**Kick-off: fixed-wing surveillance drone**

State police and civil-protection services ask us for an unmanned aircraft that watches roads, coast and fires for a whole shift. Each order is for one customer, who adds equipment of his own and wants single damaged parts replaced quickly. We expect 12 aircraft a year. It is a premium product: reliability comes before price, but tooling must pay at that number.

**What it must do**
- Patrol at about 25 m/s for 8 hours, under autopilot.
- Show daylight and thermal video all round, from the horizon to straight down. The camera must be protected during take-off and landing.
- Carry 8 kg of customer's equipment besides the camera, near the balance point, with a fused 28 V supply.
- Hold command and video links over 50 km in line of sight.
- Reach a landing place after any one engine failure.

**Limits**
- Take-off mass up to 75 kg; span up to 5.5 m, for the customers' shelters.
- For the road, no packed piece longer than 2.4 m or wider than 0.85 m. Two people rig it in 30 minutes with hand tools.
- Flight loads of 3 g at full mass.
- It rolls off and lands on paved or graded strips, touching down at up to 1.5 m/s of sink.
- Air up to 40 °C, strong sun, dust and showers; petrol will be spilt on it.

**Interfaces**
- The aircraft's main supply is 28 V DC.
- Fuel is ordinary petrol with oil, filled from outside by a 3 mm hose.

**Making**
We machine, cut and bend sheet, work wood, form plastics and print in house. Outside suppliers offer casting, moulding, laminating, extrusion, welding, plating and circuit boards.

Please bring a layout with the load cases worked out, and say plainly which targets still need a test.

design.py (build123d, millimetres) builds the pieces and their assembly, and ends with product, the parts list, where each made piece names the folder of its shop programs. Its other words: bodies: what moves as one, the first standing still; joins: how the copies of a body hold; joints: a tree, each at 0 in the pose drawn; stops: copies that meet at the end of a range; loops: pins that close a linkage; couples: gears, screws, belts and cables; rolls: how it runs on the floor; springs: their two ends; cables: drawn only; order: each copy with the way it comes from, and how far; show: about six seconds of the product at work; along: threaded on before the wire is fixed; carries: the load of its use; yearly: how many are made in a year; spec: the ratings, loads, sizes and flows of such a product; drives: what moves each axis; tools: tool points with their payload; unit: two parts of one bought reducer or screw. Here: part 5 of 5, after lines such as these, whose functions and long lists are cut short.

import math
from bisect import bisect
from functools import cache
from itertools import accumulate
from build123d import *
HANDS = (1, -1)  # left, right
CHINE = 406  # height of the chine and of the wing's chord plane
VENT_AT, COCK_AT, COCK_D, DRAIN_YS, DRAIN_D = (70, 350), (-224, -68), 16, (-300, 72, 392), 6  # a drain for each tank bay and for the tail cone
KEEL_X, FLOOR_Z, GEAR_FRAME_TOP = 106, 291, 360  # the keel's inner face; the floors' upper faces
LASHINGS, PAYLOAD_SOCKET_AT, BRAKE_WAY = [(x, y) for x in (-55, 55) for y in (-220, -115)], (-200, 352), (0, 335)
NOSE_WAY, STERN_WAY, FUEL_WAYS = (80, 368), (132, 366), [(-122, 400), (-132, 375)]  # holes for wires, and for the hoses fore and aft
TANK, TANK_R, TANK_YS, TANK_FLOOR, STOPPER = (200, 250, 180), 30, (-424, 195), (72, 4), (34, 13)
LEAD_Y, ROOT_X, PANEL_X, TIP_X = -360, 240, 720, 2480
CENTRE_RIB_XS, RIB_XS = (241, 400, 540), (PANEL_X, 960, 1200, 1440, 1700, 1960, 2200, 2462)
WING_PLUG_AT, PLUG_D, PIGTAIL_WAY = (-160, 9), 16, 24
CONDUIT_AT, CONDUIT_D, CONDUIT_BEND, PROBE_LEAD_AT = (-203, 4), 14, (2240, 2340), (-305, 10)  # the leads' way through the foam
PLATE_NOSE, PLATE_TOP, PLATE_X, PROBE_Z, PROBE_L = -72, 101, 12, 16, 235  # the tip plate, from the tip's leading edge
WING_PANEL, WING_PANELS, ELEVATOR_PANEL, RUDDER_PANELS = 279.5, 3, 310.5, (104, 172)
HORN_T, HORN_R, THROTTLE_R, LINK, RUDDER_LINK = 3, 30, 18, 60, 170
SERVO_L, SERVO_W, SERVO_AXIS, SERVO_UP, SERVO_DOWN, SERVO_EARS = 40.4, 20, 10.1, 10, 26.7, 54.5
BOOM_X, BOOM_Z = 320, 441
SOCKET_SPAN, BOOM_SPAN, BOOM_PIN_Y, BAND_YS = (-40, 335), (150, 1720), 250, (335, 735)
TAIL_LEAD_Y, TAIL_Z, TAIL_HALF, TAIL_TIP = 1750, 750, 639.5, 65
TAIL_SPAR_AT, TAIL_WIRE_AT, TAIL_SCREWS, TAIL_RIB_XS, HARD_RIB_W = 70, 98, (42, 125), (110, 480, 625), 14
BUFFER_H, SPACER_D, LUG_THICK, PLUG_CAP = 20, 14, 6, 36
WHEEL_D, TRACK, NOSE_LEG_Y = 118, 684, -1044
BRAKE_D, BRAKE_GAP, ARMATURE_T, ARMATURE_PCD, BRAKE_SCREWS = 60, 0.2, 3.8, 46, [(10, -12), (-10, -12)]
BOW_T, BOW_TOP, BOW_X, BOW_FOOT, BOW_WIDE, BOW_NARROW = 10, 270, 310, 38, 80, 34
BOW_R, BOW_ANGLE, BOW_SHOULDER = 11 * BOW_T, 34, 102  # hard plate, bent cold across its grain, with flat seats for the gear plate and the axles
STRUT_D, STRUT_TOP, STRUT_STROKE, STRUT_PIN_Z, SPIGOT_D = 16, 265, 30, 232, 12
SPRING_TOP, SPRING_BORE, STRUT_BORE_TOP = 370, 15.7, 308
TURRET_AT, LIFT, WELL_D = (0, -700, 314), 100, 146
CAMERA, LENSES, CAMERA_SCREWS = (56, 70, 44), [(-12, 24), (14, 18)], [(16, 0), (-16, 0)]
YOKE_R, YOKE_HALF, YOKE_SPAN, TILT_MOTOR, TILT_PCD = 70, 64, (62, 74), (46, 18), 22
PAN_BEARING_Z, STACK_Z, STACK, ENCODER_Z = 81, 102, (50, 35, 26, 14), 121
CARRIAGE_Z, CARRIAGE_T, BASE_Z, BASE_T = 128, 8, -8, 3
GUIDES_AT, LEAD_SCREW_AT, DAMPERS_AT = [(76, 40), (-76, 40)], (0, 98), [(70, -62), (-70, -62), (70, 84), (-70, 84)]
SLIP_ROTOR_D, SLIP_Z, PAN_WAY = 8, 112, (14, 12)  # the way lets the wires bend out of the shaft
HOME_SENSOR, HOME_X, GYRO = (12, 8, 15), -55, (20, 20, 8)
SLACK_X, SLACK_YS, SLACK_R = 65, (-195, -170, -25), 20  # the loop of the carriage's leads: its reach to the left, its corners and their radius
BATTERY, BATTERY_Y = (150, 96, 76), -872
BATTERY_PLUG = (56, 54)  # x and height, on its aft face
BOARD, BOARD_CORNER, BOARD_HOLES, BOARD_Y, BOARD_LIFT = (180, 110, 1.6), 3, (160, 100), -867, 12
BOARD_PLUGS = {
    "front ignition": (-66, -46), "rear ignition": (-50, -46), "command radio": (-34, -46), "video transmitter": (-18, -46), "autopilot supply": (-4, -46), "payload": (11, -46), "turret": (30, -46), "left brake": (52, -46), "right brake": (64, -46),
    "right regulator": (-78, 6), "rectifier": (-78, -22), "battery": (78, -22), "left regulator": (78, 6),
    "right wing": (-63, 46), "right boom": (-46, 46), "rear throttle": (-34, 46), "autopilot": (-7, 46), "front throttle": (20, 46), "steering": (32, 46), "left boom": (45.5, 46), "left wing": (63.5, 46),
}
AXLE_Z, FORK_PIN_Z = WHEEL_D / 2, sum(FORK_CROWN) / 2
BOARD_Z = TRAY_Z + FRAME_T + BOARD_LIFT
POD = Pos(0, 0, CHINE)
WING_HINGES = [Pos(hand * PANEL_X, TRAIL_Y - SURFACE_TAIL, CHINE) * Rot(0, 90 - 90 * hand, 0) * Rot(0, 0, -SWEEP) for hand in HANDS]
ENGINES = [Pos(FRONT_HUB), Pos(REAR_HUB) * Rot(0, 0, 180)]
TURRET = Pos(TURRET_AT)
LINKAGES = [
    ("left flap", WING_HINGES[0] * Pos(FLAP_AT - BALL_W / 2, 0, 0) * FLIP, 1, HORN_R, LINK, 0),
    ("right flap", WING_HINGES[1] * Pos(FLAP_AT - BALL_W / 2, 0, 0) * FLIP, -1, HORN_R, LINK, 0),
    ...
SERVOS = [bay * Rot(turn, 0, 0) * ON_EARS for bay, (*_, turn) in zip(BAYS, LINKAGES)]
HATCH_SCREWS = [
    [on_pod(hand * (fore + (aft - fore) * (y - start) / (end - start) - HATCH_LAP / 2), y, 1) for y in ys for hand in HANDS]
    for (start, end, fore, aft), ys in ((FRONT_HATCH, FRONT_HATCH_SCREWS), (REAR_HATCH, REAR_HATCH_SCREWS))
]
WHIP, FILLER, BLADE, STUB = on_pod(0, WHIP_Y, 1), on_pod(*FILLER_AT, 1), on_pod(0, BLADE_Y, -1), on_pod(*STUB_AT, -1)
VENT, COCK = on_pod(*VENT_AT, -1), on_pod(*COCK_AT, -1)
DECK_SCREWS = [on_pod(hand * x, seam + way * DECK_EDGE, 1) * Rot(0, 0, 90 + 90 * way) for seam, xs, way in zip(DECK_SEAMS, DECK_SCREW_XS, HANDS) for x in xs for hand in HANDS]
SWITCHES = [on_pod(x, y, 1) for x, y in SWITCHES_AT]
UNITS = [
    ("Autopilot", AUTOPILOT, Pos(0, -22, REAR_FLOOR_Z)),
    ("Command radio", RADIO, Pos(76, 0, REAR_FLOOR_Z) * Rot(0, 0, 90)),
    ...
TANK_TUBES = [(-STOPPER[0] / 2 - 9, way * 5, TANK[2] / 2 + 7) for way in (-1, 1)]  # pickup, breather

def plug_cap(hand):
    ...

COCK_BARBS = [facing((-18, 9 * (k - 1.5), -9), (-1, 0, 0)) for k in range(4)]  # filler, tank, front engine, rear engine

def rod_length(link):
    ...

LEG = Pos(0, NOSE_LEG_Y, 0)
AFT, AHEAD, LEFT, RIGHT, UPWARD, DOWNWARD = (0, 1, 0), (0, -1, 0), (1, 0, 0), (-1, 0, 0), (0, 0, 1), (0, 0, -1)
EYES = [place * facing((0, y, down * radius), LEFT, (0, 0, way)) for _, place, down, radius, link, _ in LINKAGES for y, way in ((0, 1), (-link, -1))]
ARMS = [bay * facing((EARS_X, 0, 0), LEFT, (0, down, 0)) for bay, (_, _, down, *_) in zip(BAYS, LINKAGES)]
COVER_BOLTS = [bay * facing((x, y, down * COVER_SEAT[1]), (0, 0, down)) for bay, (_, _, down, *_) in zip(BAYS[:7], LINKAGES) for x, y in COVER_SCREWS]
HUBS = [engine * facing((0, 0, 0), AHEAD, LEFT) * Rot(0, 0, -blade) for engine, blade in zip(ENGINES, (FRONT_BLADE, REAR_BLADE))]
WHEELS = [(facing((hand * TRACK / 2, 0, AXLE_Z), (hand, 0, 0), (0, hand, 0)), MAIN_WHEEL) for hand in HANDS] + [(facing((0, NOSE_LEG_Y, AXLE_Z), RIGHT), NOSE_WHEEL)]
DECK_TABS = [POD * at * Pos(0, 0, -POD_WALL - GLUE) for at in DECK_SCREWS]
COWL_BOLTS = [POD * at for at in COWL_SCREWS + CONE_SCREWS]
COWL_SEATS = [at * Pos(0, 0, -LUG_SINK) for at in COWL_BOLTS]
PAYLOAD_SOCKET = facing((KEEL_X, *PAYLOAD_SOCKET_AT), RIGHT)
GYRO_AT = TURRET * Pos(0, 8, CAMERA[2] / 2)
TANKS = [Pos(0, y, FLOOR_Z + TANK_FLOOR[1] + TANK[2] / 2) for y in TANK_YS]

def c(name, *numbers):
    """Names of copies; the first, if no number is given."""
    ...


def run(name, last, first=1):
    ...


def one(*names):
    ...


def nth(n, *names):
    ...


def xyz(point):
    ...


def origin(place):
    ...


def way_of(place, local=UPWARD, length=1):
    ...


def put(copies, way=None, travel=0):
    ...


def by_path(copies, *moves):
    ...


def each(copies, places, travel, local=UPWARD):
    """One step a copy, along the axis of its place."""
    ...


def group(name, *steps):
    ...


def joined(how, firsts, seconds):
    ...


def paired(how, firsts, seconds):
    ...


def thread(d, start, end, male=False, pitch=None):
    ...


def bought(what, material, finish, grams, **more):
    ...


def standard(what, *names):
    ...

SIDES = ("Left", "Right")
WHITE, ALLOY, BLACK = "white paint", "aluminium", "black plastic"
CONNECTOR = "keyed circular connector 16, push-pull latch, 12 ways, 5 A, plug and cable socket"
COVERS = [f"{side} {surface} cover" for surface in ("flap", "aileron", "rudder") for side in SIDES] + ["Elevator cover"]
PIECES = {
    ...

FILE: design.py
    **dict.fromkeys(("Ignition switch", "Master switch"), bought("toggle switch 28 V 5 A, bush M6 x 0.75", "steel", "chrome", 5, threads=[thread(6, (0, 0, -2), (0, 0, 5), True, 0.75)])),
    **dict.fromkeys(("Receptacle", "Plug"), bought(CONNECTOR, "PA6", BLACK, 9)),
    "Payload socket": bought("keyed circular panel socket 16, 6 ways, 5 A", "PA6", BLACK, 9),
    "Whip aerial": bought("blade aerial 900 MHz, 180 high", "ABS", WHITE, 70),
    "Blade aerial": bought("video aerial 2.4 GHz", "ABS", "light grey plastic", 25),
    "Stub aerial": bought("diversity stub aerial 900 MHz", "stainless steel", "stainless steel", 9),
    "Static wick": bought("static discharge wick", "PA6", "dark grey plastic", 1),
    "Air probe": bought("pitot-static probe 7 x 235 with digital sensor, 5 to 9 V", ALLOY, "black paint", 22),
    **standard("BEARING 608", "Wheel bearing outer", "Wheel bearing inner"),  # 608-2RS, sealed on both sides
    **standard("BEARING 6001", "Main bearing outer", "Main bearing inner"),  # 6001-2RS, sealed on both sides
    **standard("BEARING 6806", "Pan bearing outer", "Pan bearing inner"),
    **standard("BEARING 6802", "Tilt bearing outer", "Tilt bearing inner"),
    **standard("INSERT M4x6", "Cowl insert", "Deck insert", "Fin insert", "Yoke insert"),
    **standard("TAPPING 2.9x16", "Tray screw"),
    **standard("TAPPING 2.9x9.5", "Servo screw", "Cover screw", "Face screw", "Unit screw"),
    **standard("ISO7380 M3x8", "Tilt screw", "Board screw"),
    **standard("ISO7380 M3x10", "Hatch screw", "Camera screw", "Post screw"),
    **standard("ISO7380 M3x14", "Link screw"),
    **standard("ISO7380 M3x25", "Armature screw"),
    **standard("ISO7380 M4x8", "Deck screw"),
    **standard("ISO7380 M4x10", "Guide screw"),
    **standard("ISO7380 M4x12", "Cowl screw"),
    **standard("ISO7380 M4x16", "Housing screw", "Seat screw", "Magnet screw"),
    **standard("ISO7380 M5x50", "Spinner screw"),
    **standard("ISO7380 M8x50", "Nose axle"),
    **standard("ISO4762 M3x6", "Motor screw"),
    **standard("ISO4762 M3x10", "Yoke screw"),
    **standard("ISO4762 M3x12", "Nut screw"),
    **standard("ISO4762 M3x16", "Carriage screw"),
    **standard("ISO4762 M4x12", "Steering screw", "Arm screw"),
    **standard("ISO4762 M4x30", "Tail screw"),
    **standard("ISO4762 M5x40", "Prop bolt"),
    **standard("ISO4762 M5x45", "Rear silencer screw"),
    **standard("ISO4762 M5x60", "Front silencer screw"),
    **standard("ISO4762 M6x20", "Engine screw"),
    **standard("ISO4762 M6x35", "Bow bolt", "Wing bolt"),
    **standard("ISO4762 M12x70", "Main axle"),
    **standard("ISO4032 M4", "Floor nut"),
    **standard("ISO10511 M3", "Link nut"),
    **standard("ISO10511 M4", "Damper nut"),
    **standard("ISO7040 M6", "Lock nut"),
    **standard("ISO7040 M8", "Axle nut"),
    **standard("ISO7040 M12", "Main axle nut"),
    **standard("ISO4035 M3", "Rod nut"),
    **standard("ISO4035 M6x0.75", "Switch nut"),
    **standard("ISO7089 M6", "Washer"),
    **standard("ISO2338 3x20", "Fork pin"),
    **standard("ISO2338 4x24", "Strut pin"),
    **standard("ISO2338 6x60", "Socket pin"),
    **standard(f"ROD M3x{rod_length(LINK)}", "Pushrod"),
    **standard(f"ROD M3x{rod_length(RUDDER_LINK)}", "Rudder pushrod"),
}

# ---- What moves

ROD_COPIES = run("Pushrod", 4) + run("Rudder pushrod", 2) + run("Pushrod", 8, 5)
ARM_COPIES = run("Servo arm", 8) + run("Short servo arm", 2)
# The three panels of the left flap, the right flap, the left aileron and the right aileron
SURFACE_COPIES = [run("Wing surface", k * WING_PANELS, (k - 1) * WING_PANELS + 1) for k in (1, 3, 2, 4)]
# For each linkage: what it moves, its range, and the speed asked of it
DRIVEN = [
    *[(SURFACE_COPIES[n - 1] + nth(n, "Wing hinge tube", "Horn"), span, speed) for n, span, speed in ((1, (0, 35), 60), (2, (0, 35), 60), (3, (-20, 20), 200), (4, (-20, 20), 200))],
    *[(nth(n, "Lower rudder panel", "Upper rudder panel", "Rudder tube") + c("Horn", 4 + n), (-25, 25), 200) for n in (1, 2)],
    (run("Elevator panel", 4) + one("Elevator tube") + c("Horn", 7), (-25, 25), 200),
    (one("Barrel", "Bump ring", "Strut pin", "Barrel sleeve", "Steering arm", "Leg spring") + run("Steering screw", 2), (-30, 30), 150),
    *[(c("Throttle", n), (-37.5, 37.5), 300) for n in (1, 2)],
]
BODIES, JOINTS, LOOPS, DRIVES = {"frame": []}, [], [], []


def add_joint(name, on, copies, place, local=UPWARD, kind="hinge", **more):
    BODIES[name] = copies
    JOINTS.append({"name": name, "type": kind, "on": on, "moves": name, "at": origin(place), "axis": way_of(place, local), **more})


for n, name in enumerate(("front propeller", "rear propeller"), 1):
    blades = one(("Tractor propeller", "Pusher propeller")[n - 1]) + run("Prop bolt", 4 * n, 4 * n - 3) + run("Small wedge washer", 4 * n, 4 * n - 3)
    add_joint(name, "frame", nth(n, "Crank", "Backplate", "Prop washer", "Spinner post", "Spinner", "Spinner screw") + blades, HUBS[n - 1])
    DRIVES.append({"joint": name, "by": nth(n, "Engine", "Crank"), "rated": 5, "peak": 5.5, "speed": 7000 * 6})

for n, ((name, place, *_), (copies, span_of, speed)) in enumerate(zip(LINKAGES, DRIVEN), 1):
    at_horn, at_arm = EYES[2 * n - 2 : 2 * n]
    add_joint(name, "frame", copies + nth(2 * n - 1, "Rod ball", "Link screw", "Link nut"), place, RIGHT if name in ("right flap", "left rudder", "right rudder") else LEFT, range=list(span_of))
    add_joint(f"{name} servo", "frame", [ARM_COPIES[n - 1]] + nth(2 * n, "Rod ball", "Link screw", "Link nut"), ARMS[n - 1])
    add_joint(f"{name} rod", f"{name} servo", c("Rod end", 2 * n - 1, 2 * n) + c("Rod nut", 2 * n - 1, 2 * n) + [ROD_COPIES[n - 1]], at_arm)
    LOOPS.append({"between": [f"{name} rod", name], "at": origin(at_horn), "axis": way_of(at_horn)})
    DRIVES.append({"joint": name, "by": [f"Servo-{n}", ARM_COPIES[n - 1]], "rated": 1.1, "peak": 3.2, "speed": speed})

add_joint("nose strut", "steering", one("Strut", "Fork", "Fork pin", "Nose axle", "Nose inner sleeve", "Axle nut") + run("Nose outer sleeve", 2) + run("Wheel bearing inner", 2), LEG * Pos(0, 0, STRUT_PIN_Z), kind="slide", range=[0, STRUT_STROKE])
add_joint("nose wheel", "nose strut", one("Nose hub", "Nose tyre") + run("Wheel bearing outer", 2), WHEELS[2][0], DOWNWARD)
add_joint("left wheel", "frame", nth(1, "Main hub", "Main tyre", "Brake armature") + run("Armature screw", 3) + c("Main bearing outer", 1, 2), WHEELS[0][0])
add_joint("right wheel", "frame", nth(2, "Main hub", "Main tyre", "Brake armature") + run("Armature screw", 6, 4) + c("Main bearing outer", 3, 4), WHEELS[1][0], DOWNWARD)
add_joint("turret lift", "frame", one("Carriage", "Lift nut", "Pan housing", "Pan stator", "Encoder reader", "Slip ring") + run("Guide bush", 2) + run("Nut screw", 2) + run("Carriage screw", 4) + run("Pan bearing outer", 2), TURRET, DOWNWARD, "slide", range=[0, LIFT])
add_joint("lift screw", "frame", one("Lift screw"), TURRET * Pos(*LEAD_SCREW_AT))
add_joint("camera pan", "turret lift", one("Pan shaft", "Circlip", "Pan rotor", "Encoder ring", "Slip ring rotor", "Yoke", "Yoke arm", "Tilt bearing outer", "Tilt stator") + run("Pan bearing inner", 2) + run("Yoke screw", 3) + run("Yoke insert", 2) + run("Arm screw", 2) + run("Tilt screw", 3), TURRET)
add_joint("camera tilt", "camera pan", one("Camera shell", "Camera face", "Camera", "Gyro", "Daylight window", "Thermal window", "Trunnion", "Trunnion grommet", "Tilt bearing inner", "Tilt rotor") + run("Tilt screw", 6, 4) + run("Camera screw", 2) + run("Face screw", 4), TURRET, LEFT, range=[-10, 100])
DRIVES += [
    {"joint": "turret lift", "by": one("Lift motor", "Lift screw"), "rated": 150, "peak": 300, "speed": 20},
    {"joint": "camera pan", "by": one("Pan stator", "Pan rotor"), "rated": 0.42, "peak": 1.2, "speed": 120},
    {"joint": "camera tilt", "by": one("Tilt stator", "Tilt rotor"), "rated": 0.2, "peak": 0.5, "speed": 120},
]

# ---- What is bonded, pressed or tied
# Machine screws with no lock nut or wedge washer go in with thread locker, and the hatches lie on a film of silicone formed in place; neither is drawn

KEELS, BULKHEADS, FLOOR_RIBS = run("Keel", 2), one("Bay frame", "Wing frame", "Tank wall"), one("Front floor rib", "Middle floor rib", "Rear floor rib")
FRAMES = one("Front firewall", "Rear firewall") + BULKHEADS + run("Gear frame", 2) + FLOOR_RIBS
TAIL_RIBS = run("Tail rib", 6) + run("Hard rib", 2)
TAIL_SKINS = one("Tail upper skin", "Tail lower skin")
JOINS = [
    *joined("glue", FRAMES + one("Rear floor"), KEELS),
    *joined("glue", FRAMES + KEELS + run("Front knee", 2) + run("Rear knee", 2), one("Lower shell")),
    *joined("glue", one("Front floor", "Payload floor", "Upper shell", "Rear deck", "Blade aerial", "Stub aerial", "Vent", "Fuel cock"), one("Lower shell")),
    *joined("glue", one("Front firewall") + run("Front knee", 2) + run("Anchor nut", 10) + run("Deck tab", 2), one("Upper shell")),
    *joined("glue", one("Rear firewall") + run("Rear knee", 2) + run("Anchor nut", 20, 11) + run("Deck tab", 6, 3), one("Rear deck")),
    *[join for name in ("Front knee", "Rear knee", "Tray ledge") for join in paired("glue", run(name, 2), KEELS)],
    *paired("glue", run("Wing seat", 4) + one("Payload socket"), c("Keel", 1, 1, 2, 2, 1)),
    *joined("glue", run("Gear frame", 2), one("Gear plate", "Rear floor")),
    *joined("glue", c("Tank floor", 1), BULKHEADS[:2] + FLOOR_RIBS[:1]),
    *joined("glue", c("Tank floor", 2), BULKHEADS[2:] + FLOOR_RIBS[1:]),
    *joined("glue", run("Nut plate", 2), one("Gear plate") + run("Gear frame", 2)),
    *joined("glue", one("Front floor"), one("Front firewall", "Bay frame")),
    *joined("glue", one("Payload floor"), one("Wing frame") + c("Gear frame", 2)),
    *joined("glue", run("Box side", 2), one("Front firewall", "Engine plate", "Box floor")),
    *paired("glue", one("Receiver shelf", "Filler", "Whip aerial", "Bump ring", "Home sensor", "Gyro"), one("Tank wall", "Wing deck", "Rear hatch", "Barrel", "Guide bridge", "Camera")),
    *joined("glue", run("Cowl lug", 4), one("Front firewall")),
    *joined("glue", run("Cowl lug", 8, 5), one("Rear firewall")),
    *paired("press", run("Cowl insert", 10) + run("Deck insert", 6), run("Cowl lug", 8) + c("Lower cowl", 1, 1) + run("Deck tab", 6)),
    *paired("glue", run("Servo frame", 5), c("Wing rear spar", 1, 2, 1, 2) + one("Tail rear spar")),
    *paired("glue", run("Servo cradle", 3), c("Box side", 2) + one("Engine plate", "Rear firewall")),
    *paired("tie", run("Tank strap", 4), c("Tank", 1, 1, 2, 2)),
    *paired("glue", run("Tank strap", 4), c("Tank floor", 1, 1, 2, 2)),
    *joined("tie", run("Battery strap", 2), one("Battery")),
    *joined("glue", run("Battery strap", 2), one("Front floor")),
    *joined("glue", TAIL_RIBS, one("Tail spar", "Tail rear spar", "Tail nose strip") + TAIL_SKINS),
    *joined("glue", run("Tail tip", 2) + one("Tail rear spar", "Tail nose strip"), TAIL_SKINS),
    *joined("glue", c("Hinge block", 5, 6), one("Tail rear spar")),
    *joined("glue", run("Elevator panel", 4) + c("Horn", 7), one("Elevator tube")),
    *joined("glue", c("Elevator panel", 1, 3), c("Horn", 7)),
    *paired("glue", [panels[0] for panels in SURFACE_COPIES], run("Horn", 4)),
    *[join for panels in SURFACE_COPIES for join in paired("glue", panels[1:], panels[:-1])],
    *paired("press", run("Main bearing outer", 4) + run("Wheel bearing outer", 2), c("Main hub", 1, 1, 2, 2) + c("Nose hub", 1, 1)),
    *paired("glue", run("Main tyre", 2) + one("Nose tyre"), run("Main hub", 2) + one("Nose hub")),
    *paired("press", one("Strut", "Fork pin", "Strut pin") + run("Leg bush", 2), one("Fork", "Fork", "Barrel", "Leg housing", "Leg housing")),
    *joined("glue", run("Guide bush", 2), one("Carriage")),
    *joined("press", run("Pan bearing outer", 2), one("Pan housing")),
    *joined("press", run("Pan bearing inner", 2), one("Pan shaft")),
    *joined("press", run("Yoke insert", 2), one("Yoke")),
    *joined("glue", one("Pan rotor", "Encoder ring", "Slip ring rotor"), one("Pan shaft")),
    *joined("glue", one("Encoder reader", "Slip ring"), one("Carriage")),
    *joined("glue", one("Daylight window", "Thermal window"), one("Camera face")),
    *paired("glue", one("Pan stator", "Tilt bearing outer", "Trunnion"), one("Pan housing", "Yoke arm", "Camera shell")),
    *paired("glue", run("Guide stop", 2), run("Guide rod", 2)),
    *joined("snap", run("Grommet", 2) + c("Fuel grommet", 1), one("Front firewall")),
    *joined("snap", c("Grommet", 3) + c("Fuel grommet", 2), one("Rear firewall")),
    ["Trunnion grommet-1", "Trunnion-1", "glue"],
    ["Circlip-1", "Pan shaft-1", "snap"],
]
for n, side in enumerate(SIDES, 1):
    centre_ribs = run("Centre rib", 3 * n, 3 * n - 2) + c("Joint rib", n)
    cheeks = c("Boom cheek", 2 * n - 1, 2 * n)
    ribs = [f"Wing rib {k + 1}-{n}" for k in range(len(RIB_XS))]
    centre_skins, outer_skins = (one(f"{side} {part} upper skin", f"{side} {part} lower skin") for part in ("centre", "outer"))
    JOINS += [
        *joined("glue", centre_ribs, one("Centre spar") + nth(n, "Rear tube", "Centre nose strip") + centre_skins),
        *joined("glue", cheeks + c("Wing cleat", n) + one(f"{side} centre core"), one("Centre spar") + c("Rear tube", n)),
        *joined("glue", cheeks + nth(n, "Centre nose strip", "Trailing wedge") + one(f"{side} centre core"), centre_skins),
        *joined("glue", cheeks, nth(n, "Boom saddle", "Boom socket")),
        *joined("press", c("Socket pin", 2 * n - 1, 2 * n), cheeks),
        *paired("glue", c("Cheek bush", 2 * n - 1, 2 * n), cheeks),
        *joined("glue", ribs + c("Wing rear spar", n) + one(f"{side} wing tip", f"{side} nose strip", f"{side} outer core"), outer_skins),
        *joined("glue", ribs, one(f"{side} nose strip")),
        *joined("glue", nth(n, "Joiner", "Outer spar", "Wing rear spar"), one(f"{side} outer core")),
        *joined("glue", ribs[:3] + c("Spar ring", 2 * n - 1, 2 * n), c("Joiner", n)),
        *joined("glue", ribs[3:7] + c("Spar ring", 2 * n - 1, 2 * n), c("Outer spar", n)),
        *joined("glue", ribs[:2], c("Wing dowel", n)),
        *joined("glue", nth(n, "Root block", "Middle block", "Tip block") + run("Hinge lug", 4 * n, 4 * n - 3), c("Wing rear spar", n)),
        *[join for k in (n, n + 2) for join in joined("glue", SURFACE_COPIES[k - 1] + c("Horn", k), c("Wing hinge tube", k))],
        *paired("glue", nth(n, "Boom socket", "Boom disc", "Boom", "Air probe"), nth(n, "Boom saddle", "Boom") + one(f"{side} fin", f"{side} wing tip")),
        *paired("glue", c("Plug", n, n + 2), nth(n, "Wing rib 1", "Boom disc")),
        [f"Boom clamp-{n}", f"Boom socket-{n}", "clamp"],
        *joined("glue", c("Boom band", 2 * n - 1, 2 * n), c("Boom", n)),
        *joined("glue", nth(n, "Fin rear spar", "Static wick"), one(f"{side} fin")),
        *joined("press", c("Fin insert", 2 * n - 1, 2 * n), one(f"{side} fin")),
        *joined("glue", c("Hinge block", 2 * n - 1, 2 * n), c("Fin rear spar", n)),
        *joined("glue", nth(n, "Lower rudder panel", "Upper rudder panel"), c("Rudder tube", n) + c("Horn", 4 + n)),
        *paired("snap", nth(n, "Wing pin", "Boom pin"), one("Centre spar") + c("Boom socket", n)),
    ]

# ---- Order of assembly


def servo_steps(n, holder, way):
    """A servo on its cover or cradle, as a group."""
    return group(f"servo {n}", put(holder), put([f"Servo-{n}", ARM_COPIES[n - 1]], way, 60), put(run("Servo screw", 4 * n, 4 * n - 3), way_of(SERVOS[n - 1]), 30))


def cradle_steps(n):
    return servo_steps(n, c("Servo cradle", n - 7), way_of(SERVOS[n - 1]))


def cover_steps(n):
    """A control surface's servo goes in from outside, after the skins."""
    out = Vector(way_of(COVER_BOLTS[3 * n - 1]))
    return [servo_steps(n, one(COVERS[n - 1]), -out), put([f"@servo {n}"], out, 50), put(run("Cover screw", 3 * n, 3 * n - 2), out, 30), *rod_steps(n)]


def rod_steps(n):
    """The pushrod with its ends, put on horn and arm."""
    _, place, down, *_ = LINKAGES[n - 1]
    ends = [put(copies, way_of(place, way), 15) for k, way in ((2 * n - 1, AFT), (2 * n, AHEAD)) for copies in (c("Rod nut", k), nth(k, "Rod end", "Rod ball"))]
    return [
        group(f"rod {n}", put([ROD_COPIES[n - 1]]), *ends), put([f"@rod {n}"], way_of(place, LEFT), 12),
        put(c("Link nut", 2 * n - 1, 2 * n), way_of(place, (0, 0, down)), 9), put(c("Link screw", 2 * n - 1, 2 * n), way_of(place, LEFT), 16),
    ]


def wheel_steps(n, hub, tyre_copy, sleeve, bearing, first, *more):
    out, back = way_of(WHEELS[n - 1][0]), way_of(WHEELS[n - 1][0], DOWNWARD)
    bearings = [put(nth(k, f"{bearing} outer", f"{bearing} inner"), way, 30) for k, way in enumerate((out, back), first)]
    return group(f"wheel {n}", put([hub]), bearings[0], put([sleeve], back, 40), bearings[1], put([tyre_copy], out, 50), *more)


def engine_steps(n):
    """Isolators, spacers, engine and throttle linkage."""
    four, out = (4 * n, 4 * n - 3), way_of(ENGINES[n - 1], AHEAD)
    back = way_of(ENGINES[n - 1], AFT)
    return [
        put(run("Isolator", *four), out, 30), put(run("Washer", *four), back, 15), put(run("Lock nut", *four), back, 15), put(run("Engine spacer", *four), out, 25),
        cradle_steps(8 + n), by_path([f"@servo {8 + n}"], way_of(ENGINES[n - 1], AHEAD, 60), (0, 0, 150)),
        put(nth(n, "Engine", "Crank", "Throttle"), UPWARD, 200), put(run("Large wedge washer", *four), out, 10), put(run("Engine screw", *four), out, 25), *rod_steps(8 + n),
    ]


def propeller_steps(n, blades):
    out = way_of(HUBS[n - 1])
    return [put(copies, out, 70) for copies in (c("Backplate", n), one(blades), c("Prop washer", n), run("Small wedge washer", 4 * n, 4 * n - 3), run("Prop bolt", 4 * n, 4 * n - 3), c("Spinner post", n), c("Spinner", n), c("Spinner screw", n))]


def unit_steps(*units):
    names = one(*[name for name, _, _ in UNITS[:3]]) + run("Servo regulator", 2) + run("Ignition unit", 2) + one(*[name for name, _, _ in UNITS[7:]])
    return [put(copies, way_of(UNITS[k][2]), 40) for k in units for copies in ([names[k]], c("Unit screw", 2 * k + 1, 2 * k + 2))]


def insert_steps(name, first, holders, inserts, places):
    """Each holder with its insert, as a group."""
    return [group(f"{name} {k}", put([holder]), put([insert], way_of(place), 15)) for k, (holder, insert, place) in enumerate(zip(holders, inserts, places), first)]


def lug_steps(first, way):
    """A firewall's four lugs for the cowl or the tail cone."""
    last = first + 3
    return [*insert_steps("lug", first, run("Cowl lug", last, first), run("Cowl insert", last, first), COWL_SEATS[first - 1 : last]), *[put([f"@lug {k}"], way, 20) for k in range(first, last + 1)]]


def deck_steps(name, deck, nuts, tabs, *more):
    """A fixed deck with its anchor nuts and its tabs; nuts and tabs as the last and the first of their numbers."""
    places = DECK_TABS[tabs[1] - 1 : tabs[0]]
    return [
        group(
            name,
            put(one(deck)), *each(run("Anchor nut", *nuts), sum(HATCH_SCREWS, [])[nuts[1] - 1 :], 20, DOWNWARD),
            *insert_steps("tab", tabs[1], run("Deck tab", *tabs), run("Deck insert", *tabs), places), *each([f"@tab {k}" for k in range(tabs[1], tabs[0] + 1)], places, 15, DOWNWARD), *more,
        ),
        put([f"@{name}"], UPWARD, 160),
    ]


def keel_steps(n, hand):
    return group(
        f"keel {n}",
        put(c("Keel", n)), put(c("Wing seat", 2 * n - 1, 2 * n) + nth(n, "Front knee", "Rear knee"), (hand, 0, 0), 20), put(run("Seat screw", 4 * n, 4 * n - 3), (-hand, 0, 0), 25),
    )


def centre_wing_steps(n, side, hand):
    out = (hand, 0, 0)
    threaded = c("Wing cleat", n) + c("Centre rib", 3 * n - 2) + c("Boom cheek", 2 * n - 1, 2 * n) + c("Centre rib", 3 * n - 1, 3 * n) + c("Joint rib", n)
    return [
        *[put([name], out, 630) for name in threaded], put(c("Rear tube", n), out, 630), put(c("Cheek bush", 2 * n - 1, 2 * n), (-hand, 0, 0), 12), put(c("Boom saddle", n), UPWARD, 80),
        put(c("Boom socket", n), AFT, 150), put(c("Socket pin", 2 * n - 1, 2 * n), out, 70), put(c("Boom clamp", n), AFT, 25), put(c("Centre nose strip", n), AHEAD, 30),
        put(one(f"{side} centre lower skin"), DOWNWARD, 60), put(c("Trailing wedge", n), UPWARD, 20), put(one(f"{side} centre upper skin"), UPWARD, 120),
        {"put": one(f"{side} centre core"), "in_place": "poured"},
    ]


def panel_steps(n, side, hand):
    out, inward, hinge = (hand, 0, 0), (-hand, 0, 0), WING_HINGES[n - 1]
    along, aft = way_of(hinge, LEFT), way_of(hinge, AFT)
    rib_of = lambda k: c(f"Wing rib {k}", n)
    surfaces = [put(c("Root block", n))]
    for k, block in ((n, "Middle block"), (n + 2, "Tip block")):
        (inner, middle, outer), lug = SURFACE_COPIES[k - 1], 4 * n - (3 if k == n else 1)
        surfaces += [put([name], along, 900) for name in nth(k, "Wing hinge tube", "Horn") + [inner, f"Hinge lug-{lug}", middle, f"Hinge lug-{lug + 1}", outer] + c(block, n)]
    edge = [put(c("Wing rear spar", n)), group(f"surfaces {n}", *surfaces), put([f"@surfaces {n}"], aft, 30), put(c("Servo frame", n, n + 2), way_of(hinge, AHEAD), 30)]
    return [
        group(
            f"panel {n}",
            put(c("Outer spar", n)), put(c("Spar ring", 2 * n), inward, 280), put(c("Spar ring", 2 * n - 1), inward, 30), put(c("Joiner", n), inward, 280),
            put(rib_of(3), inward, 800), put(rib_of(2), inward, 560), put(rib_of(1), inward, 320), put(c("Wing dowel", n), inward, 270), put(nth(n, "Plug", "Receptacle"), inward, 30),
            *[put(rib_of(k), out, 800) for k in (4, 5, 6, 7)],
            group(f"trailing edge {n}", *edge), put([f"@trailing edge {n}"], AFT, 100), put(rib_of(8), AHEAD, 60), put(one(f"{side} nose strip"), AHEAD, 30),
            put(one(f"{side} outer lower skin"), DOWNWARD, 80), put(one(f"{side} outer upper skin"), UPWARD, 80), {"put": one(f"{side} outer core"), "in_place": "poured"},
            put(one(f"{side} wing tip"), out, 30), put(c("Air probe", n), AHEAD, 50), *cover_steps(n), *cover_steps(n + 2),
        ),
        put([f"@panel {n}"], out, 320), put(c("Wing pin", n), DOWNWARD, 70),
    ]


def boom_steps(n, side, hand):
    parts = nth(n, "Rudder tube", "Lower rudder panel") + c("Horn", 4 + n) + c("Upper rudder panel", n) + c("Hinge block", 2 * n)
    return [
        group(
            f"boom {n}",
            put(one(f"{side} fin")), put(c("Fin insert", 2 * n - 1, 2 * n), UPWARD, 30), put(c("Static wick", n), DOWNWARD, 20),
            put(c("Fin rear spar", n), DOWNWARD, 330), group(f"rudder {n}", put(c("Hinge block", 2 * n - 1)), *[put([name], UPWARD, 330) for name in parts]),
            put([f"@rudder {n}"], AFT, 30), *cover_steps(4 + n), put(c("Boom", n), AHEAD, 120),
            put(c("Boom band", 2 * n), AHEAD, 620), put(c("Boom band", 2 * n - 1), AHEAD, 220), put(c("Boom disc", n), AHEAD, 20), put(nth(n + 2, "Plug", "Receptacle"), AHEAD, 30),
        ),
        put([f"@boom {n}"], AFT, 210), put(c("Boom pin", n), (-hand, 0, 0), 60),
    ]


TAILPLANE = group(
    "tailplane",
    put(one("Tail spar")),
    *[put([name], (hand, 0, 0), 560) for n, hand in enumerate(HANDS, 1) for name in c("Tail rib", 3 * n - 2) + c("Hard rib", n) + c("Tail rib", 3 * n - 1, 3 * n)],
    group(
        "tail edge",
        put(one("Tail rear spar")),
        group("elevator", put(one("Elevator tube")), put(c("Horn", 7), LEFT, 660), *[put([name], (hand, 0, 0), 660) for n, hand in enumerate(HANDS, 1) for name in c("Elevator panel", 2 * n - 1) + c("Hinge block", 4 + n) + c("Elevator panel", 2 * n)]),
        put(["@elevator"], AFT, 30), put(c("Servo frame", 5), AHEAD, 30),
    ),
    put(["@tail edge"], AFT, 100), put(one("Tail nose strip"), AHEAD, 30), put(one("Tail lower skin"), DOWNWARD, 60), put(one("Tail upper skin"), UPWARD, 60), put(c("Tail tip", 1), LEFT, 30), put(c("Tail tip", 2), RIGHT, 30),
    *cover_steps(7),
)
NOSE_LEG = [
    group("housing", put(one("Leg housing")), put(c("Leg bush", 1), DOWNWARD, 20), put(c("Leg bush", 2), UPWARD, 20)), put(["@housing"], DOWNWARD, 80), put(one("Housing ring"), UPWARD, 160), put(run("Housing screw", 4), UPWARD, 160),
    group(
        "leg",
        put(one("Barrel")), put(one("Bump ring"), DOWNWARD, 20), put(one("Leg spring"), DOWNWARD, 210), put(one("Strut"), DOWNWARD, 110), put(one("Strut pin"), AHEAD, 40), put(one("Fork"), DOWNWARD, 30), put(one("Fork pin"), AHEAD, 40),
        wheel_steps(3, "Nose hub-1", "Nose tyre-1", "Nose inner sleeve-1", "Wheel bearing", 1, put(c("Nose outer sleeve", 1), RIGHT, 20), put(c("Nose outer sleeve", 2), LEFT, 20)),
        put(["@wheel 3"], DOWNWARD, 90), put(one("Nose axle"), RIGHT, 60), put(one("Axle nut"), LEFT, 20),
    ),
    put(["@leg"], DOWNWARD, 120), put(one("Barrel sleeve"), UPWARD, 120), put(one("Steering arm"), UPWARD, 100), put(run("Steering screw", 2), UPWARD, 100),
    cradle_steps(8), put(["@servo 8"], UPWARD, 150), *rod_steps(8),
]
CAMERA_TURRET = group(
    "turret",
    put(one("Turret base")), put(run("Guide rod", 2), UPWARD, 20), put(c("Guide screw", 1, 2), DOWNWARD, 20), put(run("Guide stop", 2), UPWARD, 170),
    group(
        "gimbal",
        put(one("Pan housing")), *[put(nth(k, "Pan bearing outer", "Pan bearing inner"), UPWARD, 60) for k in (1, 2)], put(one("Pan shaft"), DOWNWARD, 60), put(one("Circlip"), UPWARD, 50),
        put(one("Pan stator", "Pan rotor"), UPWARD, 40), put(one("Encoder ring"), UPWARD, 20),
        group("carriage", put(one("Carriage")), put(run("Guide bush", 2), UPWARD, 50), put(one("Encoder reader"), DOWNWARD, 10)), put(["@carriage"], UPWARD, 20), put(run("Carriage screw", 4), UPWARD, 40),
        put(one("Slip ring", "Slip ring rotor"), UPWARD, 50),
        group("yoke", put(one("Yoke")), put(run("Yoke insert", 2), RIGHT, 20)), put(["@yoke"], DOWNWARD, 20), put(run("Yoke screw", 3), DOWNWARD, 110),
        group(
            "ball",
            put(one("Camera shell")), put(one("Tilt stator", "Tilt rotor"), LEFT, 20), *[by_path([name], (-12, 0, 0), (0, -90, 0)) for name in run("Tilt screw", 6, 4)],
            group("camera", put(one("Camera")), put(one("Gyro"), UPWARD, 10)), put(["@camera"], AHEAD, 90), put(run("Camera screw", 2), AFT, 20), put(one("Camera face"), AHEAD, 40), put(run("Face screw", 4), AHEAD, 40),
            put(one("Daylight window", "Thermal window"), AHEAD, 10), put(one("Trunnion"), RIGHT, 15), put(one("Trunnion grommet"), RIGHT, 20),
        ),
        put(["@ball"], RIGHT, 160), put(run("Tilt screw", 3), LEFT, 20),
        group("arm", put(one("Yoke arm")), put(one("Tilt bearing outer", "Tilt bearing inner"), LEFT, 15)), put(["@arm"], RIGHT, 40), put(run("Arm screw", 2), RIGHT, 40),
    ),
    put(["@gimbal"], UPWARD, 230), group("bridge", put(one("Guide bridge")), put(one("Home sensor"), DOWNWARD, 10)), put(["@bridge"], UPWARD, 20), put(c("Guide screw", 3, 4), UPWARD, 20),
    put(one("Lift motor", "Lift screw", "Lift nut"), DOWNWARD, 210), put(run("Motor screw", 4), UPWARD, 20), put(run("Nut screw", 2), UPWARD, 30),
)
WINGS = list(zip((1, 2), SIDES, HANDS))
NOSE = group(
    "nose",
    put(one("Front firewall")), put(run("Grommet", 2) + c("Fuel grommet", 1), AFT, 20), put(run("Box side", 2), AHEAD, 20), put(one("Box floor"), DOWNWARD, 60), put(one("Engine plate"), AHEAD, 20),
    *lug_steps(1, AHEAD), *unit_steps(5, 7), *engine_steps(1), *NOSE_LEG,
    put(one("Cowl"), UPWARD, 160), *each(run("Cowl screw", 2), COWL_BOLTS, 25),
    put(run("Front silencer", 2), UPWARD, 90), put(run("Small wedge washer", 12, 9), UPWARD, 20), put(run("Front silencer screw", 4), UPWARD, 80),
    group("lower cowl", put(one("Lower cowl")), put(c("Cowl insert", 9, 10), UPWARD, 20)), by_path(["@lower cowl"], (0, 0, -95), (0, -450, 0)),
    *each(c("Cowl screw", 3, 4), COWL_BOLTS[2:], 25), put(c("Cowl screw", 9, 10), UPWARD, 60), *propeller_steps(1, "Tractor propeller"),
)
STERN = group(
    "stern",
    put(one("Rear firewall")), put(c("Grommet", 3) + c("Fuel grommet", 2), AFT, 20), *lug_steps(5, AFT), *unit_steps(6), *engine_steps(2),
    put(one("Tail cone"), DOWNWARD, 170), *each(run("Cowl screw", 8, 5), COWL_BOLTS[4:], 25),
    put(one("Rear silencer") + run("Exhaust stack", 2), UPWARD, 30), put(run("Small wedge washer", 16, 13), UPWARD, 20), put(run("Rear silencer screw", 4), UPWARD, 80), *propeller_steps(2, "Pusher propeller"),
)
# Tanks, battery, turret, electrics and centre wing go in after the fixed decks are bonded, by the ways that they come out again
ORDER = [
    put(one("Lower shell")),
    group(
        "centre box",
        keel_steps(1, 1), put(["@keel 1"]), put(one("Payload socket"), RIGHT, 25), put(BULKHEADS, RIGHT, 20), keel_steps(2, -1), put(["@keel 2"], RIGHT, 20),
        group("gear box", put(c("Gear frame", 1)), put(one("Gear plate"), AHEAD, 20), put(run("Nut plate", 2), AHEAD, 20), put(c("Gear frame", 2), AHEAD, 20), put(one("Rear floor"), UPWARD, 20)),
        put(["@gear box"], DOWNWARD, 130), put(FLOOR_RIBS, DOWNWARD, 60), NOSE, put(["@nose"], AHEAD, 20), STERN, put(["@stern"], AFT, 20),
    ),
    put(["@centre box"], UPWARD, 200), *each(one("Blade aerial", "Stub aerial", "Vent"), [BLADE, STUB, VENT], 25), *each(one("Fuel cock"), [COCK], 20, DOWNWARD),
    put(one("Main bow"), DOWNWARD, 60), put(run("Large wedge washer", 12, 9), DOWNWARD, 30), put(run("Bow bolt", 4), DOWNWARD, 60),
    *[step for n, _, hand in WINGS for step in (
        put(nth(n, "Brake magnet", "Brake armature"), (hand, 0, 0), 30), put(c("Magnet screw", 2 * n - 1, 2 * n), (-hand, 0, 0), 25), put(c("Main outer sleeve", n), (hand, 0, 0), 30),
        wheel_steps(n, f"Main hub-{n}", f"Main tyre-{n}", f"Main inner sleeve-{n}", "Main bearing", 2 * n - 1), put([f"@wheel {n}"], (hand, 0, 0), 40), put(run("Armature screw", 3 * n, 3 * n - 2), (hand, 0, 0), 40),
        put(c("Main axle", n), (hand, 0, 0), 75), put(c("Main axle nut", n), (-hand, 0, 0), 20),
    )],
    put(run("Tank floor", 2) + one("Payload floor"), UPWARD, 240), put(one("Receiver shelf"), AHEAD, 20),
    group("front floor", put(one("Front floor")), put(run("Damper", 4), UPWARD, 20), put(run("Floor nut", 4), DOWNWARD, 20)),
    put(["@front floor"], UPWARD, 260), put(run("Tray ledge", 2), UPWARD, 60), *unit_steps(3, 4, 9),
    *deck_steps("front deck", "Upper shell", (10, 1), (2, 1), *each(run("Ignition switch", 2) + one("Master switch"), SWITCHES, 25, DOWNWARD), *each(run("Switch nut", 3), SWITCHES, 20)),
    *deck_steps("rear deck", "Rear deck", (20, 11), (6, 3)),
    *[by_path([name], (0, 0, 30), (0, -130, 0), (0, 0, 160)) for name in one("Autopilot", "Command radio", "Video transmitter")], put(run("Unit screw", 6), UPWARD, 160), *unit_steps(8),
    put(run("Tank", 2), UPWARD, 240), {"put": run("Tank strap", 4), "in_place": "tied"}, put(one("Battery"), UPWARD, 240), {"put": run("Battery strap", 2), "in_place": "tied"},
    CAMERA_TURRET, put(["@turret"], UPWARD, 280), put(run("Damper nut", 4), UPWARD, 220),
    group("tray", put(one("Board tray")), put(run("Board post", 5), UPWARD, 20), put(run("Post screw", 5), DOWNWARD, 20), put(one("Power board"), UPWARD, 20), put(run("Board screw", 5), UPWARD, 30)),
    put(["@tray"], UPWARD, 160), put(run("Tray screw", 4), UPWARD, 160),
    group("centre wing", put(one("Centre spar")), *[step for wing in WINGS for step in centre_wing_steps(*wing)]),
    put(["@centre wing"], UPWARD, 160), put(run("Large wedge washer", 16, 13), UPWARD, 130), put(run("Wing bolt", 4), UPWARD, 150),
    group("wing deck", put(one("Wing deck")), *each(one("Filler"), [FILLER], 30)), put(["@wing deck"], UPWARD, 120), *each(run("Deck screw", 6), DECK_SCREWS, 20),
    put(one("Front hatch"), UPWARD, 80), put(one("Rear hatch"), UPWARD, 80),
    *each(run("Sealing washer", 20), sum(HATCH_SCREWS, []), 10), *each(run("Hatch screw", 20), sum(HATCH_SCREWS, []), 20), put(one("Whip aerial"), UPWARD, 25),
    *[step for wing in WINGS for step in boom_steps(*wing)],
    TAILPLANE, put(["@tailplane"], UPWARD, 60), put(run("Tail screw", 4), UPWARD, 50),
    *[step for wing in WINGS for step in panel_steps(*wing)],
]

# ---- Cables and hoses
# Bus, 28 V 14 A: both alternators through the rectifier and a 20 A fuse, backed by the 21.6 V battery behind a 20 A fuse and two diodes on the power board.
#   The master switch on the deck works the battery's enable input; the battery is charged on the ground, through the front hatch.
#   Fused on that board: autopilot and satellite receiver 2 A, command radio 2 A, video transmitter 2 A, turret driver 5 A, payload socket 3 A,
#   brakes 2 A, each ignition unit 2 A, each servo regulator 10 A. Sockets on 28 V are Mini-Fit or Mega-Fit and those on 7.4 V Micro-Fit, so no lead fits the wrong rail.
# Servo rail, 7.4 V 20 A (40 A peak), from two regulators in parallel, either of which flies the aircraft: ten servos of 4 A at stall, pulsed by the autopilot
#   through the board, each with a 4 A fuse and a pair of contacts of its own. Each wing trunk feeds flap servo, aileron servo and air probe (1 A fuse);
#   each boom trunk its rudder servo, and the left one the elevator servo. The steering servo and both throttle servos have leads of their own.
# Ignition: each unit takes 0.3 A from the bus through its switch on the deck and through a relay on the board, which stays closed until the autopilot pulls it in.
#   Either stops that engine; a reset of the autopilot stops neither. Each unit has two plug leads and a Hall lead, and sends the engine's speed back.
# Brakes, 0.4 A each: a transistor on the board, pulsed by the autopilot, feeds both magnets.
# Turret driver, 3 A an axis: lift motor (1.5 A), home sensor, pan motor (2 A) and pan encoder by their leads; tilt motor with its encoder (1 A), camera and gyro through the slip ring.
#   The gyro on the camera steadies pan and tilt. The lift takes its zero from the home sensor, which also tells the autopilot that the turret is stowed.
# Each lead ends in a latched plug: a servo's behind its cover, the elevator's again under the tailplane, the centre wing's trunks again under the wing deck,
#   and the whip aerial's under the rear hatch, each with slack to pull it out. So have the sockets at wings and booms, and the filler's hose.
#   The hoses are wired onto their barbs. Plugs, their slack, ties and wire aren't drawn
# Wires run outboard of the left keel and hoses outboard of the right one. No wire enters a tank bay.


def cable(d, finish, *corners, radius=None):
    """Straight runs with a bend at each corner. A body's name among the corners holds for those after it."""
    body, points = "frame", []
    for corner in corners:
        if isinstance(corner, str):
            body = corner
        else:
            points.append((body, Vector(corner)))
    runs = [b - a for (_, a), (_, b) in zip(points, points[1:])]
    through = [(*points[0], runs[0])]
    for k, (before, after) in enumerate(zip(runs, runs[1:]), 1):
        body, point = points[k]
        room = min(before.length * (0.95 if k == 1 else 0.49), after.length * (0.95 if k == len(runs) - 1 else 0.49))
        cut = min(max((radius or 4 * d) * math.tan(math.radians(before.get_angle(after) / 2)), d), room)
        through += [(body, point - before.normalized() * cut, before), (body, point + after.normalized() * cut, after)]
    through.append((*points[-1], runs[-1]))
    return {"d": d, "finish": finish, "through": [[body, xyz(point), xyz(way.normalized())] for body, point, way in through]}


def spots(place, *points):
    return [(place * Pos(point)).position for point in points]


def sided(hand, *points):
    return [(hand * x, y, z) for x, y, z in points]


def from_board(plug, high):
    x, y = BOARD_PLUGS[plug]
    return [(x, BOARD_Y + y, BOARD_Z + BOARD[2]), (x, BOARD_Y + y, high)]


def to_unit(k, end, out=30, aside=0):
    _, (long, _, high), place = UNITS[k]
    return spots(place, *[(end * (long / 2 - 8), aside, high + 4 + z) for z in (out, 0)])


def to_servo(n, out=24):
    return spots(SERVOS[n - 1], (SERVO_AXIS + out, 0, 4 - SERVO_DOWN), (SERVO_AXIS, 0, 4 - SERVO_DOWN))


def to_switch(n, end):
    return spots(POD * SWITCHES[n - 1], (0, 4 * end, -30), (0, 4 * end, -17))


def from_tank(n, k):
    """Over the tank's shoulder and through the notch in the right keel."""
    x, y, z = TANK_TUBES[k]
    return spots(TANKS[n - 1], (x, y, z), (-80, y, z), (-133, y, 60))


def to_cock(k, out):
    return spots(POD * COCK * COCK_BARBS[k], (0, 0, out), (0, 0, 0))


def to_cap(n, hand):
    return spots(ENGINES[n - 1] * plug_cap(hand), (0, 0, PLUG_CAP + 26), (0, 0, PLUG_CAP))


def to_carriage(aside, x, y, z):
    """From the turret driver down onto the carriage, by a loop that lies flat under the front hatch and straightens as the turret goes down."""
    start = to_unit(9, -1, aside=aside)[1]
    level = start - Vector(TURRET_AT)
    slack = [(across, along, level.Z) for across, along in zip((level.X, SLACK_X, SLACK_X), SLACK_YS)]
    return [start, *spots(TURRET, *slack), "turret lift", *spots(TURRET, (x, y, level.Z), (x, y, z))]


def lane(k):
    """One of twenty places beside the left keel: behind the board, outboard of the keel, through the front knee, and under the spar."""
    x, z = 6 * (k % 4), 6 * (k // 4)
    return [(104 + x, -780, 412 + z), (122 + x, -665, 410 + z), (122 + x, -570, 384 + z), (122 + x, -500, 384 + z), (130 + x, -400, 368 + z)]


def from_board_aft(plug, k):
    return [*from_board(plug, 430 + 6 * (k // 4)), *lane(k)]


def to_centre_bay(k, unit, end, aside=0):
    """On from a lane, up through the keel's window and down onto a unit."""
    (x, _, z), (above, socket) = lane(k)[-1], to_unit(unit, end, 22 + k, aside)
    return [(x, socket.Y, z), (x, socket.Y, above.Z), above, socket]


def to_stern(k, dx, dz):
    x, _, z = lane(k)[-1]
    return [(x, 60, z), (x - 2, 130, z + 8), *[(STERN_WAY[0] + dx, y, STERN_WAY[1] + dz) for y in (340, 404)]]


def nose_way(hand, dz, high):
    """Down behind the board, back under its tray and through the front firewall."""
    x, z = NOSE_WAY[0], NOSE_WAY[1] + dz
    return sided(hand, (x, -790 - dz, high), (x, -790 - dz, z), (x, -990, z))


WIRE, SHIELD, HOSE = "black rubber", "steel", "yellow plastic"
PLUG_Y, PLUG_Z = WING_PLUG_AT[0], CHINE + WING_PLUG_AT[1]
CONDUIT_Y, CONDUIT_Z, PROBE_LEAD_Y = CONDUIT_AT[0], CHINE + CONDUIT_AT[1], PROBE_LEAD_AT[0]
BATTERY_END = Vector(BATTERY_PLUG[0], BATTERY_Y + BATTERY[1] / 2 + 4, FLOOR_Z + BATTERY_PLUG[1])
CABLES = []
for n, side, hand in WINGS:
    panel_plug = sided(hand, (PANEL_X + 15.7, PLUG_Y, PLUG_Z), (PANEL_X + 45, PLUG_Y, PLUG_Z))
    boom_run = sided(hand, *[(BOOM_X, y, BOOM_Z + z) for y, z in ((BOOM_SPAN[0] + 15.7, 0), (200, 0), (BOOM_PIN_Y, 12), (300, 0), (1775, 0))])
    socket_run = sided(hand, *[(BOOM_X, y, BOOM_Z + z) for y, z in ((-113, 0), (-50, 11), (95, 11), (115, 0), (BOOM_SPAN[0] - 18.3, 0))])
    # The trunks rise over the spar; those of the right wing cross behind it
    trunks = [[*from_board_aft(f"{side.lower()} {part}", k)[:-1], (lane(k)[3][0], -330, high), (lane(k)[3][0], -218, high), *[(-135, -218, high)] * (hand < 0)] for part, k, high in (("wing", 10 + 2 * n, 451), ("boom", 11 + 2 * n, 457))]
    leg = [(hand * x, 0, z) for x, z in ((BOW_X + 6, AXLE_Z + BRAKE_D / 2), (BOW_X + 6, 100), (BOW_X - 13, 132), (BOW_X - 48, 168), (BOW_SHOULDER + 3, BOW_TOP + 3), (84, BOW_TOP + 3), (84, BRAKE_WAY[1] + 3 * hand))]
    CABLES += [
        cable(6, WIRE, *trunks[0], *sided(hand, (175, PLUG_Y + 1, PLUG_Z), (PANEL_X - 100, PLUG_Y, PLUG_Z), (PANEL_X - 18.3, PLUG_Y, PLUG_Z))),
        cable(4, WIRE, *trunks[1], *sided(hand, (175, PLUG_Y - 7, PLUG_Z), (BOOM_X, PLUG_Y - 7, PLUG_Z)), *socket_run),
        cable(2.5, WIRE, *panel_plug, *sided(hand, (776, -125, 397), (777, -92, 397)), *to_servo(n, 14)),
        cable(2.5, WIRE, *panel_plug, *sided(hand, (778, CONDUIT_Y + 2, CONDUIT_Z), (1590, CONDUIT_Y + 2, CONDUIT_Z)), *to_servo(n + 2)),
        cable(2, WIRE, *panel_plug, *sided(hand, (776, CONDUIT_Y - 2, CONDUIT_Z), (CONDUIT_BEND[0], CONDUIT_Y - 2, CONDUIT_Z), (CONDUIT_BEND[1], PROBE_LEAD_Y, 416), (2470, PROBE_LEAD_Y, 417), (TIP_X + PLATE_X, PROBE_LEAD_Y, CHINE + PROBE_Z), (TIP_X + PLATE_X, LEAD_Y + PLATE_NOSE + 54, CHINE + PROBE_Z))),
        cable(2.5, WIRE, *boom_run, *sided(hand, (BOOM_X, 1775, 495), (BOOM_X, 1708, 495)), *to_servo(n + 4)),
        cable(2.5, WIRE, *from_board_aft(f"{side.lower()} brake", n - 1), *[(lane(n - 1)[-1][0], 0, z) for z in (lane(n - 1)[-1][2], BRAKE_WAY[1] + 3 * hand)], *leg[::-1]),
    ]
    if hand > 0:
        wire_y = TAIL_LEAD_Y + TAIL_WIRE_AT
        CABLES.append(cable(2.5, WIRE, *boom_run, (BOOM_X, 1808, 490), (BOOM_X, 1822, 620), (BOOM_X, wire_y, 690), (BOOM_X, wire_y, TAIL_Z), (80, wire_y, TAIL_Z), (20, 1838, TAIL_Z), *to_servo(7, 22)))
CABLES += [
    # Supply
    cable(6, "red plastic", *from_board("battery", 444), (BATTERY_END.X, -792, 444), BATTERY_END + (0, 28, 0), BATTERY_END),
    *[cable(2, WIRE, *to_switch(3, end)[::-1], (147 + 2 * end, -660, 412), lane(k)[0], (BATTERY_END.X + 7 * end, -802, lane(k)[0][2]), BATTERY_END + (7 * end, 18, 0), BATTERY_END + (7 * end, 0, 0)) for end, k in ((1, 19), (-1, 18))],
    cable(6, "red plastic", *from_board("rectifier", 444), *nose_way(-1, 4, 444), (-114, -1006, 372), *to_unit(7, 1, 31)),
    cable(4, WIRE, *to_unit(7, -1, 20, 4)[::-1], (-90, -1080, 362), (-66, -1130, 352), (-42, -1240, 350), *spots(ENGINES[0], (-19, 62, -24), (-19, 41.5, -19))),
    cable(4, WIRE, *to_unit(7, -1, 20, -4)[::-1], (-100, -1040, 362), *nose_way(-1, -4, 412)[::-1], *lane(2), *to_stern(2, 3, -3), (66, 450, 372), (46, 520, 400), *spots(ENGINES[1], (-19, 62, -24), (-19, 41.5, -19))),
    *[cable(6, WIRE, *from_board(f"{side.lower()} regulator", 434), *to_unit(2 + n, -1, 30)) for n, side, _ in WINGS],
    cable(4, WIRE, *from_board_aft("payload", 11), (148, PAYLOAD_SOCKET_AT[0] - 30, 372), *spots(PAYLOAD_SOCKET, (0, 0, -36), (0, 0, -18))),
    # Autopilot, radios and aerials
    cable(5, WIRE, *from_board_aft("autopilot", 4), *to_centre_bay(4, 0, 1, 4)),
    cable(3, WIRE, *from_board_aft("autopilot supply", 5), *to_centre_bay(5, 0, 1, -4)),
    cable(3, WIRE, *from_board_aft("command radio", 6), *to_centre_bay(6, 1, 1)),
    cable(3, WIRE, *from_board_aft("video transmitter", 8), *to_centre_bay(8, 2, 1)),
    cable(3, WIRE, *to_unit(8, -1, 13)[::-1], (-24, -22, 501), *to_unit(0, -1, 60)),
    cable(3, WIRE, *to_unit(1, -1, 80, 4)[::-1], *spots(POD * WHIP, (0, 0, -38), (0, 0, -5.5))),
    cable(2.5, WIRE, *to_centre_bay(9, 1, -1, -4)[::-1], *lane(9)[::-1], (-55, -803, 424), (-55, -803, 281), *spots(POD * STUB, (0, 0, -11.5), (0, 0, -4))),
    cable(2.5, WIRE, *to_centre_bay(10, 2, -1)[::-1], *lane(10)[::-1], (-49, -803, 428), (-49, -803, 279), *spots(POD * BLADE, (0, 0, -13), (0, 0, -4))),
    # Servos in the pod
    cable(2.5, WIRE, *from_board("steering", 424), *nose_way(1, 0, 424), (80, -1026, 368), (30, -1026, 368), (34, -1004, 342), *to_servo(8, 26)),
    cable(2.5, WIRE, *from_board("front throttle", 420), *nose_way(1, -5, 420), (74, -1046, 360), (66, -1125, 312), (10, -1176, 306), (-11.3, -1176, 315), *to_servo(9, 21)),
    cable(2.5, WIRE, *from_board_aft("rear throttle", 7), *to_stern(7, -4, -2), (50, 450, 358), (11.3, 456, 365), *to_servo(10, 21)),
    # Ignition
    cable(3, WIRE, *from_board_aft("front ignition", 16)[:4], *to_switch(1, -1)),
    cable(3, WIRE, *to_switch(1, 1)[::-1], *lane(17)[1::-1], *nose_way(1, 5, 436), (98, -1006, 385), *to_unit(5, 1, 22)),
    cable(3, WIRE, *from_board_aft("rear ignition", 3)[:4], *to_switch(2, -1)),

    cable(3, WIRE, *to_switch(2, 1)[::-1], *lane(3)[2:], *to_stern(3, 0, 4), (122, 424, 445), *to_unit(6, 1, 18, 4)),
    cable(5, SHIELD, *to_unit(5, -1, 24, -5)[::-1], (104, -1120, 378), *to_cap(1, 1)),
    cable(5, SHIELD, *to_unit(5, -1, 20, 5)[::-1], (88, -1075, 462), (-88, -1075, 462), (-104, -1120, 378), *to_cap(1, -1)),
    cable(2.5, WIRE, *to_unit(5, -1, 14)[::-1], (70, -1130, 346), (36, -1240, 344), *spots(ENGINES[0], (8, 60, -34), (8, 41.5, -26))),
    cable(5, SHIELD, *to_unit(6, -1, 24, -5)[::-1], (20, 428, 440), (-108, 412, 424), *to_cap(2, 1)),
    cable(5, SHIELD, *to_unit(6, -1, 20, 5)[::-1], *to_cap(2, -1)),
    cable(2.5, WIRE, *to_unit(6, 1, 14, -4)[::-1], (70, 440, 412), (70, 500, 400), (0, 520, 396), *spots(ENGINES[1], (8, 60, -34), (8, 41.5, -26))),
    # Turret
    cable(5, WIRE, *from_board("turret", UNITS[9][2].position.Z), to_unit(9, 1)[1]),
    cable(2, WIRE, *to_unit(9, -1, 50, 7)[::-1], *spots(TURRET, (HOME_X, -50, 150), (HOME_X, 10, 145), (HOME_X, GUIDES_AT[0][1] - HOME_SENSOR[1] / 2, 145))),
    cable(1.5, WIRE, "camera tilt", *spots(GYRO_AT, (GYRO[0] / 2, 0, 6), (19, 0, 6), (19, 0, 0))),
    cable(3, WIRE, *to_unit(9, -1, 30, 5)[::-1], (-100, -795, 440), (-100, -640, 335), (-98, -588, 298.5), (-21.2, -588, 298.5)),
    cable(3.5, WIRE, *to_carriage(-7, 0, 0, CARRIAGE_Z + CARRIAGE_T + 2.5), radius=SLACK_R),
    cable(2, WIRE, *to_carriage(-1, 1, -22.6, STACK_Z + STACK[3] + 4), radius=SLACK_R),
    cable(2, WIRE, *to_carriage(-3.5, -1, -19.4, CARRIAGE_Z), radius=SLACK_R),
    cable(2.6, WIRE, "camera pan", *spots(TURRET, (1.2, 0, SLIP_Z - 8), (1.2, 0, 70.5), (56.5, 0, 70.5), (56.5, 0, TILT_MOTOR[0] / 2))),
    cable(2.6, WIRE, "camera pan", *spots(TURRET, (-1.2, 0, SLIP_Z - 8), (-1.2, 0, 70.5), (-56.5, 0, 70.5), (-56.5, 0, 0)), "camera tilt", *spots(TURRET, (-CAMERA[0] / 2, 0, 0))),
    # Fuel. The cock feeds both engines from the front tank, which draws on the rear one, so that the rear one empties first.
    # The filler fills the front tank through its pickup, and that runs over into the rear one
    cable(5, HOSE, *from_tank(1, 0), (-166, -340, 386), (-168, -130, 384), *to_cock(1, 38)),
    cable(5, HOSE, *to_cock(2, 54)[::-1], (-150, -150, 376), (-146, -480, 380), (-135, -560, 392), (-128, -800, 400), *[(FUEL_WAYS[0][0], y, FUEL_WAYS[0][1]) for y in (-930, -980)], (-96, -1090, 345), *spots(ENGINES[0], (-68, 123, -44), (-29, 123, -44))),
    cable(5, HOSE, *to_cock(3, 58)[::-1], (-143, 130, 378), *[(FUEL_WAYS[1][0], y, FUEL_WAYS[1][1]) for y in (340, 404)], (0, 412, 340), (66, 440, 385), *spots(ENGINES[1], (-66, 123, -44), (-29, 123, -44))),
    cable(5, HOSE, *to_cock(0, 24)[::-1], (-180, -130, 386), (-172, -215, 384), *spots(POD * FILLER, (0, 0, -44), (0, 0, -22))),
    cable(5, HOSE, *from_tank(1, 1), (-133, -380, 380), (-133, 140, 380), *from_tank(2, 0)[::-1]),
    cable(5, HOSE, *from_tank(2, 1)[:1], (-60, TANK_YS[1] + 5, 482), (-60, VENT_AT[1], 484), *spots(POD * VENT, (0, 0, -40), (0, 0, -12))),
]

product = {
    "name": "Twin-engine fixed-wing surveillance drone",
    "yearly": 12,
    "pieces": PIECES,
    "bodies": BODIES,
    "joins": JOINS,
    "joints": JOINTS,
    "loops": LOOPS,
    "couples": [{"follows": "lift screw", "drive": "turret lift", "ratio": 360 / 2, "between": one("Lift screw", "Lift nut"), "unit": True}],
    "stops": [
        {"joint": "nose strut", "at": 0, "between": one("Strut", "Strut pin")},
        {"joint": "nose strut", "at": STRUT_STROKE, "between": one("Strut", "Bump ring")},
        {"joint": "turret lift", "at": 0, "between": one("Guide bush", "Guide bridge")},
        {"joint": "turret lift", "at": LIFT, "between": one("Guide bush", "Guide stop")},
    ],
    "springs": [{"copy": "Leg spring-1", "from": ["nose strut", [0, NOSE_LEG_Y, STRUT_TOP]], "to": ["steering", [0, NOSE_LEG_Y, SPRING_TOP]]}],
    "drives": DRIVES,
    "tools": [{"on": "Camera-1", "at": origin(TURRET), "payload_kg": 0.5}],
    "carries": [{"on": run("Tank", 2), "newtons": 115}, {"on": one("Payload floor"), "newtons": 80}],  # 16 l of petrol; 8 kg of payload
    "rolls": {"along": list(AHEAD), "wheels": [["nose wheel", "Nose tyre-1"], ["left wheel", "Main tyre-1"], ["right wheel", "Main tyre-2"]]},
    "cables": CABLES,
    "order": ORDER,
    "show": [
        {"move": {"left aileron": 20, "right aileron": 20, "elevator": 25, "left rudder": 25, "right rudder": 25, "steering": 30}, "seconds": 0.8},
        {"move": {"left aileron": -20, "right aileron": -20, "elevator": -25, "left rudder": -25, "right rudder": -25, "steering": -30}, "seconds": 0.8},
        {"move": {"left aileron": 0, "right aileron": 0, "elevator": 0, "left rudder": 0, "right rudder": 0, "steering": 0, "left flap": 30, "right flap": 30, "front propeller": 360, "rear propeller": 360}, "seconds": 0.8},
        {"move": {"turret lift": LIFT, "front throttle": 37.5, "rear throttle": 37.5, "front propeller": 1440, "rear propeller": 1440, "roll": 400}, "seconds": 1.4, "steady": True},
        {"move": {"camera pan": 360, "camera tilt": 70, "front propeller": 3600, "rear propeller": 3600, "roll": 1600}, "seconds": 2.2, "steady": True},
    ],
    "spec": {"grams": 40000, "size": [2 * (TIP_X + PLATE_X + 9), None, None], "volts": 28, "hot": dict.fromkeys(run("Front silencer", 2) + one("Rear silencer"), 250)},
}
